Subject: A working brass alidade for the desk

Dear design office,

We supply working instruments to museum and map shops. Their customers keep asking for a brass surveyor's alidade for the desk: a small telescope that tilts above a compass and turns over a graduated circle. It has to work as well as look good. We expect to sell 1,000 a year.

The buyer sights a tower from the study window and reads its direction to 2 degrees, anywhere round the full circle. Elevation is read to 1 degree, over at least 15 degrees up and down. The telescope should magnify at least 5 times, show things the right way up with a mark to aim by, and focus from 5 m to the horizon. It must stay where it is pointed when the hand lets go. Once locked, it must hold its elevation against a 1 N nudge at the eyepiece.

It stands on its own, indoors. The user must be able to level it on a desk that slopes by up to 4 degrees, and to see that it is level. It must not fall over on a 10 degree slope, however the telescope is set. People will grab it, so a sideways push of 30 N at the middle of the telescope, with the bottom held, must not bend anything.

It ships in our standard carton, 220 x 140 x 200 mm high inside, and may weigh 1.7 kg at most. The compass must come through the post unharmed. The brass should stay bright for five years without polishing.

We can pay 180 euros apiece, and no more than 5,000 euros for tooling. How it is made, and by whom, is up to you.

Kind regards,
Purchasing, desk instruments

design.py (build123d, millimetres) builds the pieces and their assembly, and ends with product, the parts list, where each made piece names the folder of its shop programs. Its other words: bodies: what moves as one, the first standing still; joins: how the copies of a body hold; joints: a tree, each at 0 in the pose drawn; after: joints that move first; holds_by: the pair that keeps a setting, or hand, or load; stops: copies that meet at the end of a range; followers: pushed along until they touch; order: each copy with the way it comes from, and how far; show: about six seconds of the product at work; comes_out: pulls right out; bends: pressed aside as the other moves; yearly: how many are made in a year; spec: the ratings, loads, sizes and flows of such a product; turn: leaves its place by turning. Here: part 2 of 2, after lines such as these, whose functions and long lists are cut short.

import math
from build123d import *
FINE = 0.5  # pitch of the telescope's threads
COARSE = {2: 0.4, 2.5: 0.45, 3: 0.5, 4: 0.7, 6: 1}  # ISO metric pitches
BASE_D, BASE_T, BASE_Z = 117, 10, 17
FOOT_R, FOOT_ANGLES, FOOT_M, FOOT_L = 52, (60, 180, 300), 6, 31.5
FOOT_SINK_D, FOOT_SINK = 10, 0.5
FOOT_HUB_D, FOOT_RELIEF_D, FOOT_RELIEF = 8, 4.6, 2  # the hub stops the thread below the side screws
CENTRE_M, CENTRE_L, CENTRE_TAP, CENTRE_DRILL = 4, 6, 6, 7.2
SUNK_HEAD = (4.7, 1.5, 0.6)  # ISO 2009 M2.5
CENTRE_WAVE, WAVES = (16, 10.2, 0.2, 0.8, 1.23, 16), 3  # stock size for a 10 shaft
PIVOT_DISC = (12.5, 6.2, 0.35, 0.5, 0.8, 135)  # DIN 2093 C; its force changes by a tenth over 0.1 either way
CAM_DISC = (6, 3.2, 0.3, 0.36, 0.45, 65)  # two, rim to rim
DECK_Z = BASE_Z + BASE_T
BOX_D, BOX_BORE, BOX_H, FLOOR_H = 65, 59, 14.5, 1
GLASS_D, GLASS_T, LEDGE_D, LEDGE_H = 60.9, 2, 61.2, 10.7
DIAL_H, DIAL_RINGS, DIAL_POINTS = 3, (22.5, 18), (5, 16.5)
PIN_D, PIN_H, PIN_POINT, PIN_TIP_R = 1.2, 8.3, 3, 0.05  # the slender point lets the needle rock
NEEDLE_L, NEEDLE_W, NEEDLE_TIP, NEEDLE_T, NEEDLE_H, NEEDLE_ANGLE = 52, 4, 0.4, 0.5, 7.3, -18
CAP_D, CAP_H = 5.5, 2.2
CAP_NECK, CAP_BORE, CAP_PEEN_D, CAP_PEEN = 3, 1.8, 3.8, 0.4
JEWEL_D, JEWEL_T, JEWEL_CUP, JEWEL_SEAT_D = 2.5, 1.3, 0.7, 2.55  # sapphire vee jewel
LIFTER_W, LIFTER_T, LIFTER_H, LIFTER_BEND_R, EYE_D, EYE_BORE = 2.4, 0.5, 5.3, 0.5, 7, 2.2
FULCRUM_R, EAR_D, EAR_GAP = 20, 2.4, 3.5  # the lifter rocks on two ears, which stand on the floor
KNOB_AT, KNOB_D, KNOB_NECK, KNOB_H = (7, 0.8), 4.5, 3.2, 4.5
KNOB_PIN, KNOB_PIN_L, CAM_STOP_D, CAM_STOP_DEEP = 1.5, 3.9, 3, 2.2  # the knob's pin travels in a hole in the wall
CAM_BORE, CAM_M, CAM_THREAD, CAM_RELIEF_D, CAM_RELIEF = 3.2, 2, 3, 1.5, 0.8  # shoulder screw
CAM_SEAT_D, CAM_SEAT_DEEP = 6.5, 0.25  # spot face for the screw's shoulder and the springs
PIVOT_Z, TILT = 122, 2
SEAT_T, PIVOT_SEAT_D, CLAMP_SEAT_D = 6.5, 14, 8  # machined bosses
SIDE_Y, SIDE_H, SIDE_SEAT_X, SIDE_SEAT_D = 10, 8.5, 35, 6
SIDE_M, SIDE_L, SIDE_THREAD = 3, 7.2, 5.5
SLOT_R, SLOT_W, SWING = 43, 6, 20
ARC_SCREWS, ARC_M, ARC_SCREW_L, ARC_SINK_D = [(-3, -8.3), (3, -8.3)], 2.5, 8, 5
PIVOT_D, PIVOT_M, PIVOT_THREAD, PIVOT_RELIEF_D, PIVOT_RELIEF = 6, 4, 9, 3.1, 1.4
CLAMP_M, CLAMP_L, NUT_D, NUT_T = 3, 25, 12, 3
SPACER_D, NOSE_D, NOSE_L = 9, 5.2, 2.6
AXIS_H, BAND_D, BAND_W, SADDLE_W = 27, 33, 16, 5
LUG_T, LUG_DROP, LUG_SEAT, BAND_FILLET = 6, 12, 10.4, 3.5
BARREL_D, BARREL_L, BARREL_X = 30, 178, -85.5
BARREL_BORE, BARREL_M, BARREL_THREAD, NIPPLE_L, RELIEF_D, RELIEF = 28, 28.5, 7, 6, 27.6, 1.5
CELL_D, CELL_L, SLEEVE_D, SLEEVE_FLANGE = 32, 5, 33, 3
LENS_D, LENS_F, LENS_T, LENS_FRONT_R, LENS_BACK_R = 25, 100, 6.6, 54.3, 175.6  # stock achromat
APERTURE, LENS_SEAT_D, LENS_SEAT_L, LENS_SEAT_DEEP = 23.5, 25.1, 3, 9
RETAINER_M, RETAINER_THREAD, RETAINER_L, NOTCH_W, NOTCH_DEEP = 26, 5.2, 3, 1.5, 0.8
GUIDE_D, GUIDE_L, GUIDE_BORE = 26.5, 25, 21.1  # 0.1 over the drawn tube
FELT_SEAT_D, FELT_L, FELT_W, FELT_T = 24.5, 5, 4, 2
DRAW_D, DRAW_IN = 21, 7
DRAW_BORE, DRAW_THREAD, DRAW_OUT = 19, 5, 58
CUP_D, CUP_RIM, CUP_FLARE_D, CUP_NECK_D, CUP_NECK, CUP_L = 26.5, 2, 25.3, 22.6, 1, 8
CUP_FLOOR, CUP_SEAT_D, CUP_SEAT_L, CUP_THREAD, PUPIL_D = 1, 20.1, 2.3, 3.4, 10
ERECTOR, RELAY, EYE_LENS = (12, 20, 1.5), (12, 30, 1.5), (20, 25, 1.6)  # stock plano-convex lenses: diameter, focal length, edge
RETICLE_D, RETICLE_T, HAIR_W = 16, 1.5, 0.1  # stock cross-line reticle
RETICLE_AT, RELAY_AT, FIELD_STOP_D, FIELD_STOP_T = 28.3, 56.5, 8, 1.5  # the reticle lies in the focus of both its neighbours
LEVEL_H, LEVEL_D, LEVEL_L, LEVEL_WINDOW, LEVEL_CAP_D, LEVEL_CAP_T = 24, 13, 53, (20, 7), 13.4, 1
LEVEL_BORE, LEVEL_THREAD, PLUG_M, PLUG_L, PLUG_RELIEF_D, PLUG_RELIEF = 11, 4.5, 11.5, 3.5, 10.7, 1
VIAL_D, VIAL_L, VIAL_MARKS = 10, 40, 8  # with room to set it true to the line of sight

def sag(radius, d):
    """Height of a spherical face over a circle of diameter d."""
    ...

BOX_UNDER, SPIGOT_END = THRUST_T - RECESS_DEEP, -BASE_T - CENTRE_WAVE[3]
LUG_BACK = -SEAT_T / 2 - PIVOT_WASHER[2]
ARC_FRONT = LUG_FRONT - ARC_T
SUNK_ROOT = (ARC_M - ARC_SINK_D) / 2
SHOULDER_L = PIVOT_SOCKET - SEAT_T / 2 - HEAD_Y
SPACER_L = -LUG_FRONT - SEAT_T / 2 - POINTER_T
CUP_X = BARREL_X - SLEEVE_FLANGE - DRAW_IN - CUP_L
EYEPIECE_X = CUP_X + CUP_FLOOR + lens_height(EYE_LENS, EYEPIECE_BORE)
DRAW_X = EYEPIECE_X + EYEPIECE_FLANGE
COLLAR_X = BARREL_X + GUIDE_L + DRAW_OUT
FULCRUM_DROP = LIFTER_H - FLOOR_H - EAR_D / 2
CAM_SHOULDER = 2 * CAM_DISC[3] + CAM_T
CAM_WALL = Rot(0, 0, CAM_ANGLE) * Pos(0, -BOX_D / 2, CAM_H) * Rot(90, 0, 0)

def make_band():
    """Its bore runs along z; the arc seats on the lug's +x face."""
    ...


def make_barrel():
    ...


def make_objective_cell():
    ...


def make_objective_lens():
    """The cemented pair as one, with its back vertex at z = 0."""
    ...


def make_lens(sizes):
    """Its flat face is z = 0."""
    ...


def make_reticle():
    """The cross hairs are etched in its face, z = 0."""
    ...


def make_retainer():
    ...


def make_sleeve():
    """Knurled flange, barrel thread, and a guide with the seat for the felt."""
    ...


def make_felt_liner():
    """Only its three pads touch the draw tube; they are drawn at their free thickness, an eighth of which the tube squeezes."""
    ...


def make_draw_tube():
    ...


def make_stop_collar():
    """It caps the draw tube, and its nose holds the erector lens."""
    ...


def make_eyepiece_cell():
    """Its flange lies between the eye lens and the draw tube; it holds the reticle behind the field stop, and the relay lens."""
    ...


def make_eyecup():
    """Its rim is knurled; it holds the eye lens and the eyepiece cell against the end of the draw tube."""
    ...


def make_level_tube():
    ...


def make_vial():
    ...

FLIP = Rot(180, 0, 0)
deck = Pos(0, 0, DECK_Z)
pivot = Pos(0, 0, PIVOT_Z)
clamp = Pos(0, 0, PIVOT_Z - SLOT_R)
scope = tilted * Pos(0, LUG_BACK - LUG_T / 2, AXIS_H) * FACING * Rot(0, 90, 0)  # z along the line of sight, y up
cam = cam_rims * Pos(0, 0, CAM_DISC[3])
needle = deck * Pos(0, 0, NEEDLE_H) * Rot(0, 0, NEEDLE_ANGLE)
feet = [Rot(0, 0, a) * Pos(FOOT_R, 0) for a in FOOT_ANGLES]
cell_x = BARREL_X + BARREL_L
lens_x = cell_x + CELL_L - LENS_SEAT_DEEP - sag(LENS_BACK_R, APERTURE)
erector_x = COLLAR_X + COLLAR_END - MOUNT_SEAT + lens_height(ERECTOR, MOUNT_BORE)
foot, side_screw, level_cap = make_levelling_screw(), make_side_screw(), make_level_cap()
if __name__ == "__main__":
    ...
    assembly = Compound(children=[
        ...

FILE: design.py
        scope * Rot(0, 180, 0) * make_band(),  # Band-1
        scope * Pos(0, 0, BARREL_X) * make_barrel(),  # Barrel-1
        scope * Pos(0, 0, cell_x) * make_objective_cell(),  # Objective cell-1
        scope * Pos(0, 0, lens_x) * make_objective_lens(),  # Objective lens-1
        scope * Pos(0, 0, lens_x + LENS_T - sag(LENS_FRONT_R, APERTURE)) * make_retainer(),  # Retainer-1

        scope * Pos(0, 0, BARREL_X) * make_sleeve(),  # Sleeve-1
        scope * Pos(0, 0, BARREL_X + GUIDE_L - FELT_L) * make_felt_liner(),  # Felt liner-1
        scope * Pos(0, 0, DRAW_X) * make_draw_tube(),  # Draw tube-1
        scope * Pos(0, 0, COLLAR_X) * make_stop_collar(),  # Stop collar-1
        scope * Pos(0, 0, erector_x) * FLIP * make_lens(ERECTOR),  # Erector lens-1
        scope * Pos(0, 0, EYEPIECE_X) * make_eyepiece_cell(),  # Eyepiece cell-1
        scope * Pos(0, 0, EYEPIECE_X + RELAY_AT) * make_lens(RELAY),  # Relay lens-1
        scope * Pos(0, 0, EYEPIECE_X + RETICLE_AT) * make_reticle(),  # Reticle-1
        scope * Pos(0, 0, CUP_X + CUP_FLOOR) * make_lens(EYE_LENS),  # Eye lens-1
        scope * Pos(0, 0, CUP_X) * make_eyecup(),  # Eyecup-1
        scope * Pos(0, LEVEL_H, 0) * make_level_tube(),  # Level tube-1
        scope * Pos(0, LEVEL_H + (LEVEL_BORE - VIAL_D) / 2, 0) * make_vial(),  # Vial-1
        *[scope * Pos(0, LEVEL_H, 0) * Rot(0, a, 0) * Pos(0, 0, LEVEL_L / 2) * level_cap for a in (0, 180)],  # Level cap
    ])


def made(name, material="brass C360", finish="polished brass", **more):
    return {name: {"folder": name.lower().replace(" ", "_"), "material": material, "finish": finish, **more}}


def thread(male, d, start, end, pitch=None):
    return {"male": male, "d": d, "pitch": pitch or COARSE.get(d, FINE), "from": start, "to": end}


def axial(male, d, z0, z1):
    return thread(male, d, [0, 0, z0], [0, 0, z1])


def brass_screw(name, m, length, kind="pan head screw ISO 1580", start=0, top=0):
    return {name: {"bought": f"slotted {kind} M{m}x{length}, brass", "material": "brass", "finish": "polished brass", "threads": [axial(True, m, start, top - length)]}}


def spring(name, kind, material, finish, outside, bore, t, fitted, free, newtons):
    return {name: {"bought": f"{kind} {outside} x {bore} x {t}, free height {free}, {newtons} N at {fitted}", "material": material, "finish": finish, "flexible": True}}


def glass(name, bought):
    return {name: {"bought": bought, "material": "glass", "finish": "clear"}}


def singlet(name, d, focal, _edge):
    return glass(name, f"singlet lens {d} mm, plano-convex, f {focal} mm, glass")


def at(place, *point):
    return list((place * Pos(*point)).position)


def way(place, *direction):
    return list((place * Pos(*direction)).position - place.position)


def put(*copies, side, travel):
    return {"put": list(copies), "from": side, "travel": travel}


ABOVE, BELOW, FRONT, BACK, RIGHT, LEFT = [0, 0, 1], [0, 0, -1], [0, -1, 0], [0, 1, 0], [1, 0, 0], [-1, 0, 0]
SIGHT, EYE, CAM_OUT = way(scope, 0, 0, 1), way(scope, 0, 0, -1), way(cam, 0, 0, 1)
SWING_END = SWING + math.degrees((SLOT_W - NOSE_D) / 2 / SLOT_R)
LOCKED = math.degrees((CAM_STOP_D - KNOB_PIN) / KNOB_AT[0])
NEEDLE_LIFT = LEDGE_H - NEEDLE_H - NEEDLE_T - CAP_H
LIFTED = math.degrees((NEEDLE_H - CAP_PEEN + NEEDLE_LIFT - LIFTER_H - LIFTER_T) / (FULCRUM_R + CAP_PEEN_D / 2))
FOOT_OFF = 360 * (FOOT_L - BASE_Z) / COARSE[FOOT_M]
NUT_OFF = 360 * (CLAMP_L - SEAT_T / 2 + ARC_FRONT) / COARSE[CLAMP_M]

product = {
    "name": "Brass alidade telescope on a compass base",
    "yearly": 1000,
    "pieces": {
        **made("Base", "brass CC754S", threads=[thread(False, FOOT_M, at(f, 0, 0, 0), at(f, 0, 0, BASE_T - FOOT_SINK)) for f in feet]),
        **made("Levelling screw", threads=[axial(True, FOOT_M, BASE_Z + FOOT_RELIEF, FOOT_L)]),
        **made("Thrust washer", "PTFE", "white plastic"),
        **made("Compass box", "brass CC754S", threads=[
            axial(False, CENTRE_M, SPIGOT_END, SPIGOT_END + CENTRE_TAP), thread(False, CAM_M, at(CAM_WALL, 0, 0, -CAM_SEAT_DEEP), at(CAM_WALL, 0, 0, -3)),
            *[thread(False, SIDE_M, [s * 31, y, SIDE_H], [s * 27.5, y, SIDE_H]) for s in (1, -1) for y in (-SIDE_Y, SIDE_Y)]]),
        **made("Dial", "brass C260", "brass"),
        **made("Scale ring", finish="brass"),
        **made("Pivot pin", "stainless steel 420", "bright steel"),
        **made("Lifter", "brass C260", flexible=True),
        **made("Needle", "spring steel", "blackened steel"),  # magnetised once its cap is staked in
        **made("Needle cap", "brass C260", set=True),
        **made("Dip weight", "brass C260", "brass"),
        **made("Split ring", "phosphor bronze", "phosphor bronze", flexible=True),
        **made("Lock cam", "brass C260"),
        **made("Lock knob", "brass C260", set=True),
        **made("Cam screw", threads=[axial(True, CAM_M, -CAM_SHOULDER - CAM_RELIEF, -CAM_SHOULDER - CAM_THREAD)]),
        **made("Frame", "brass CC754S"),

        **made("Side screw", threads=[axial(True, SIDE_M, -SIDE_L, SIDE_THREAD - SIDE_L)]),
        **made("Pointer", "brass C260"),
        **made("Clamp spacer", threads=[axial(False, CLAMP_M, 0, SPACER_L + NOSE_L)]),
        **made("Thumb nut", threads=[axial(False, CLAMP_M, 0, NUT_T)]),
        **made("Pivot screw", threads=[axial(True, PIVOT_M, -SHOULDER_L - PIVOT_RELIEF, -SHOULDER_L - PIVOT_THREAD)]),
        **made("Arc", "brass C260"),
        **made("Band", "brass CC754S", threads=[thread(False, ARC_M, [LUG_T / 2, z - AXIS_H, x], [-LUG_T / 2, z - AXIS_H, x]) for x, z in ARC_SCREWS]),
        **made("Barrel", "brass C260", inside="black paint", threads=[axial(False, BARREL_M, 0, BARREL_THREAD), axial(False, BARREL_M, BARREL_L - BARREL_THREAD, BARREL_L)]),
        **made("Objective cell", threads=[axial(True, BARREL_M, -NIPPLE_L, -RELIEF), axial(False, RETAINER_M, CELL_L - RETAINER_THREAD, CELL_L)]),
        **made("Retainer", finish="brass", threads=[axial(True, RETAINER_M, 0, RETAINER_L)]),
        **made("Sleeve", threads=[axial(True, BARREL_M, RELIEF, NIPPLE_L)]),
        **made("Felt liner", "felt", "soft black felt"),
        **made("Draw tube", "brass C260", inside="black paint", threads=[axial(True, DRAW_D, 0, DRAW_THREAD)]),
        **made("Stop collar", finish="black paint"),
        **made("Eyepiece cell", "aluminium 6061-T6", "black anodised aluminium"),
        **made("Eyecup", threads=[axial(False, DRAW_D, CUP_L - CUP_THREAD, CUP_L)]),
        **made("Level tube", "brass C260", threads=[axial(False, PLUG_M, s * LEVEL_L / 2, s * (LEVEL_L / 2 - LEVEL_THREAD)) for s in (1, -1)]),
        **made("Level cap", threads=[axial(True, PLUG_M, -PLUG_RELIEF, -PLUG_L)]),

        **brass_screw("Centre screw", CENTRE_M, CENTRE_L),
        **brass_screw("Arc screw", ARC_M, ARC_SCREW_L, "countersunk screw ISO 2009", SUNK_ROOT, SUNK_ROOT + SUNK_HEAD[1]),
        **brass_screw("Clamp screw", CLAMP_M, CLAMP_L),
        "Lock nut": {"bought": f"ISO4032 M{PIVOT_M}", "material": "brass", "finish": "polished brass"},
        "Centre washer": {"bought": "large or penny washer M4, 16 x 1.2, brass", "material": "brass", "finish": "brass"},
        **spring("Centre wave washer", f"wave spring washer, bronze, {WAVES} waves,", "phosphor bronze", "phosphor bronze", *CENTRE_WAVE),
        **spring("Cam spring", "disc spring, CuBe2,", "phosphor bronze", "phosphor bronze", *CAM_DISC),
        **spring("Pivot spring", "disc spring DIN 2093 C, stainless,", "stainless spring steel 301", "bright steel", *PIVOT_DISC),
        "Pivot shim": {"bought": "shim ring 6 x 12 x 0.5, hard stainless steel, DIN 988", "material": "stainless spring steel 301", "finish": "bright steel"},
        "Pivot washer": {"bought": "plastic washer M6, 6.4 x 12 x 1, thin, nylon", "material": "PA6", "finish": "white plastic"},
        "Jewel": {"bought": f"vee jewel bearing {JEWEL_D} x {JEWEL_T}, cup R0.1, polished sapphire", "material": "sapphire", "finish": "clear", "grams": 0.02},
        **glass("Cover glass", f"glass disc {GLASS_D} x {GLASS_T}, edges ground"),
        **glass("Objective lens", f"achromatic doublet {LENS_D} mm, f {LENS_F} mm, coated 400-700 nm"),
        **singlet("Erector lens", *ERECTOR),
        **singlet("Relay lens", *RELAY),
        **glass("Reticle", f"eyepiece reticle {RETICLE_D} x {RETICLE_T}, cross line, glass"),
        **singlet("Eye lens", *EYE_LENS),
        "Vial": {"bought": f"spirit level vial {VIAL_D} x {VIAL_L}", "material": "glass", "finish": "clear", "grams": 5},
    },
    "bodies": {
        "base": ["Base-1", "Thrust washer-1"],
        **{f"foot {n}": [f"Levelling screw-{n}"] for n in (1, 2, 3)},
        "standard": ["Compass box-1", "Centre wave washer-1", "Centre washer-1", "Centre screw-1", "Dial-1", "Scale ring-1", "Pivot pin-1",
                     "Cover glass-1", "Split ring-1", "Cam spring-1", "Cam spring-2", "Cam screw-1", "Frame-1",
                     *[f"Side screw-{n}" for n in (1, 2, 3, 4)], "Clamp screw-1", "Pointer-1", "Clamp spacer-1", "Pivot washer-1",
                     "Pivot shim-1", "Pivot screw-1", "Lock nut-1"],
        "needle": ["Needle-1", "Needle cap-1", "Jewel-1", "Dip weight-1"],
        "lifter": ["Lifter-1"],
        "cam": ["Lock cam-1", "Lock knob-1"],
        "nut": ["Thumb nut-1"],
        "telescope": ["Arc-1", "Arc screw-1", "Arc screw-2", "Band-1", "Barrel-1", "Objective cell-1", "Objective lens-1", "Retainer-1",
                      "Sleeve-1", "Felt liner-1", "Level tube-1", "Vial-1", "Level cap-1", "Level cap-2", "Pivot spring-1"],
        "draw": ["Draw tube-1", "Stop collar-1", "Erector lens-1", "Eyepiece cell-1", "Relay lens-1", "Reticle-1", "Eye lens-1", "Eyecup-1"],
    },
    "joins": [
        ["Dial-1", "Compass box-1", "glue"], ["Scale ring-1", "Dial-1", "glue"], ["Pivot pin-1", "Compass box-1", "press"], ["Jewel-1", "Needle cap-1", "glue"],
        ["Needle cap-1", "Needle-1", "stake"], ["Dip weight-1", "Needle-1", "glue"], ["Lock knob-1", "Lock cam-1", "stake"],
        ["Split ring-1", "Compass box-1", "snap"], ["Felt liner-1", "Sleeve-1", "glue"],
        ["Vial-1", "Level tube-1", "glue"],  # bedded in plaster last of all, with the cross hairs on a level mark
        ["Erector lens-1", "Stop collar-1", "glue"], ["Relay lens-1", "Eyepiece cell-1", "glue"], ["Reticle-1", "Eyepiece cell-1", "glue"],
        # thread locker
        ["Cam screw-1", "Compass box-1", "glue"], ["Centre screw-1", "Compass box-1", "glue"], ["Clamp screw-1", "Clamp spacer-1", "glue"],
        ["Lock nut-1", "Pivot screw-1", "glue"], *[[f"Side screw-{n}", "Compass box-1", "glue"] for n in (1, 2, 3, 4)],
        # soft solder, before lacquer, vial, felt and lenses
        ["Barrel-1", "Band-1", "solder"], ["Level tube-1", "Band-1", "solder"], ["Stop collar-1", "Draw tube-1", "solder"],
    ],
    "joints": [
        *[{"name": f"level {n}", "type": "screw", "on": "base", "moves": f"foot {n}", "at": at(f, 0, 0, BASE_Z), "axis": ABOVE,
           "pitch": COARSE[FOOT_M], "range": [-FOOT_OFF, 0], "comes_out": True} for n, f in enumerate(feet, 1)],
        {"name": "bearing", "type": "hinge", "on": "base", "moves": "standard", "at": [0, 0, DECK_Z], "axis": ABOVE, "holds_by": ["Centre wave washer-1", "Base-1"]},
        {"name": "clamp", "type": "screw", "on": "standard", "moves": "nut", "at": at(clamp, 0, ARC_FRONT, 0), "axis": FRONT,
         "pitch": COARSE[CLAMP_M], "range": [0, NUT_OFF], "comes_out": True},
        {"name": "tilt", "type": "hinge", "on": "standard", "moves": "telescope", "at": at(pivot, 0, LUG_BACK - LUG_T / 2, 0), "axis": FRONT,
         "range": [-SWING_END - TILT, SWING_END - TILT], "after": {"clamp": 180}, "holds_by": ["Thumb nut-1", "Arc-1"]},
        {"name": "focus", "type": "turn-slide", "on": "telescope", "moves": "draw", "at": at(scope, 0, 0, BARREL_X), "axis": EYE,
         "range": [-DRAW_IN, DRAW_OUT], "holds_by": ["Felt liner-1", "Draw tube-1"]},
        {"name": "lock", "type": "hinge", "on": "standard", "moves": "cam", "at": at(cam, 0, 0, 0), "axis": way(cam, 0, 0, -1),
         "range": [0, LOCKED], "holds_by": ["Cam spring-2", "Lock cam-1"]},
        {"name": "lift", "type": "hinge", "on": "standard", "moves": "lifter", "at": at(deck, 0, -FULCRUM_R, LIFTER_H - FULCRUM_DROP), "axis": RIGHT, "range": [0, LIFTED]},
        # the needle hangs on its point, where it also rocks: 3 degrees over the lifter, 6 elsewhere
        {"name": "north", "type": "turn-slide", "on": "standard", "moves": "needle", "at": at(deck, 0, 0, FLOOR_H + PIN_H), "axis": ABOVE,
         "range": [0, NEEDLE_LIFT]},
    ],
    "followers": [{"joint": "lift", "between": ["Lifter-1", "Lock cam-1"], "toward": -1},
                  {"joint": "north.slide", "between": ["Needle cap-1", "Lifter-1"], "toward": -1}],
    "bends": [["Lifter-1", "Lock cam-1"]],
    "stops": [
        *[{"joint": f"level {n}", "at": 0, "between": [f"Levelling screw-{n}", "Base-1"]} for n in (1, 2, 3)],
        {"joint": "tilt", "at": -SWING_END - TILT, "between": ["Arc-1", "Clamp spacer-1"]},
        {"joint": "tilt", "at": SWING_END - TILT, "between": ["Arc-1", "Clamp spacer-1"]},
        {"joint": "focus.slide", "at": -DRAW_IN, "between": ["Eyecup-1", "Sleeve-1"]},
        {"joint": "focus.slide", "at": DRAW_OUT, "between": ["Stop collar-1", "Sleeve-1"]},
        {"joint": "lock", "at": 0, "between": ["Lock knob-1", "Compass box-1"]},
        {"joint": "lock", "at": LOCKED, "between": ["Lock knob-1", "Compass box-1"]},
    ],
    "order": [
        {"put": ["Base-1"]},
        put("Levelling screw-1", "Levelling screw-2", "Levelling screw-3", side=BELOW, travel=20),
        put("Thrust washer-1", side=ABOVE, travel=10),
        {"group": "compass", "steps": [
            {"put": ["Compass box-1"]},
            put("Dial-1", side=ABOVE, travel=20),
            put("Pivot pin-1", side=ABOVE, travel=20),
            {"put": ["Lifter-1"], "turn": {"at": at(deck, 0, -BOX_BORE / 2, DIAL_H), "axis": RIGHT, "angle": 18}, "path": [[0, 5, 1.2], [0, 6, 2.8], [0, 0, 20]]},
            put("Scale ring-1", side=ABOVE, travel=20),
            {"group": "needle", "steps": [
                {"put": ["Needle-1"]},
                put("Needle cap-1", side=ABOVE, travel=5),
                put("Jewel-1", side=ABOVE, travel=5),
                put("Dip weight-1", side=way(needle, 0, 1, 0), travel=5)]},
            put("@needle", side=ABOVE, travel=15),
            put("Cover glass-1", side=ABOVE, travel=10),
            put("Split ring-1", side=ABOVE, travel=5),
            put("Cam spring-1", side=CAM_OUT, travel=10),
            put("Cam spring-2", side=CAM_OUT, travel=10),
            {"group": "cam", "steps": [{"put": ["Lock cam-1"]}, put("Lock knob-1", side=CAM_OUT, travel=5)]},
            put("@cam", side=CAM_OUT, travel=10),
            put("Cam screw-1", side=CAM_OUT, travel=10)]},
        put("@compass", side=ABOVE, travel=20),
        put("Centre wave washer-1", side=BELOW, travel=20),
        put("Centre washer-1", side=BELOW, travel=20),
        put("Centre screw-1", side=BELOW, travel=20),
        put("Frame-1", side=ABOVE, travel=20),
        put("Side screw-1", "Side screw-2", side=RIGHT, travel=15),
        put("Side screw-3", "Side screw-4", side=LEFT, travel=15),
        put("Clamp screw-1", side=BACK, travel=30),
        put("Pointer-1", side=FRONT, travel=30),
        put("Clamp spacer-1", side=FRONT, travel=30),
        {"group": "telescope", "steps": [
            {"put": ["Band-1"]},
            put("Barrel-1", side=SIGHT, travel=110),
            put("Level tube-1", side=way(scope, 0, 1, 0), travel=10),
            {"group": "objective", "steps": [{"put": ["Objective cell-1"]}, put("Objective lens-1", side=SIGHT, travel=10), put("Retainer-1", side=SIGHT, travel=10)]},
            put("@objective", side=SIGHT, travel=10),
            {"group": "eye end", "steps": [
                {"put": ["Sleeve-1"]},
                put("Felt liner-1", side=SIGHT, travel=20),
                {"group": "draw", "steps": [{"put": ["Draw tube-1"]}, put("Stop collar-1", side=SIGHT, travel=10), put("Erector lens-1", side=SIGHT, travel=10)]},
                put("@draw", side=SIGHT, travel=45),
                {"group": "cell", "steps": [{"put": ["Eyepiece cell-1"]}, put("Relay lens-1", side=SIGHT, travel=10), put("Reticle-1", side=EYE, travel=35)]},
                put("@cell", side=EYE, travel=65),
                {"group": "eyepiece", "steps": [{"put": ["Eyecup-1"]}, put("Eye lens-1", side=SIGHT, travel=10)]},
                put("@eyepiece", side=EYE, travel=10)]},
            put("@eye end", side=EYE, travel=110),
            put("Pivot spring-1", side=FRONT, travel=10),
            put("Pivot shim-1", side=FRONT, travel=10),
            put("Arc-1", side=FRONT, travel=20),
            put("Pivot screw-1", side=FRONT, travel=25),
            put("Arc screw-1", "Arc screw-2", side=FRONT, travel=15),
            put("Pivot washer-1", side=BACK, travel=15)]},
        put("@telescope", side=FRONT, travel=30),
        put("Lock nut-1", side=BACK, travel=10),
        put("Thumb nut-1", side=FRONT, travel=15),
        put("Vial-1", side=SIGHT, travel=55),
        put("Level cap-1", side=SIGHT, travel=10),
        put("Level cap-2", side=EYE, travel=10),
    ],
    "show": [
        {"move": {"lock": LOCKED}, "seconds": 0.4}, {"move": {"lock": 0, "clamp": 180}, "seconds": 0.5},
        {"move": {"bearing": 50, "north.turn": -50}, "seconds": 1.2},
        {"move": {"tilt": SWING - TILT, "focus.slide": DRAW_OUT}, "seconds": 1.4},
        {"move": {"tilt": -SWING, "bearing": -30, "north.turn": 30}, "seconds": 1.4},
        {"move": {"tilt": 0, "focus.slide": 0, "bearing": 0, "north.turn": 0}, "seconds": 1.2}, {"move": {"clamp": 0}, "seconds": 0.4},
    ],
    "spec": {"size": [202, BASE_D, 181], "grams": 1494, "loads": [{"on": "Band-1", "newtons": 30, "way": BACK}]},
}
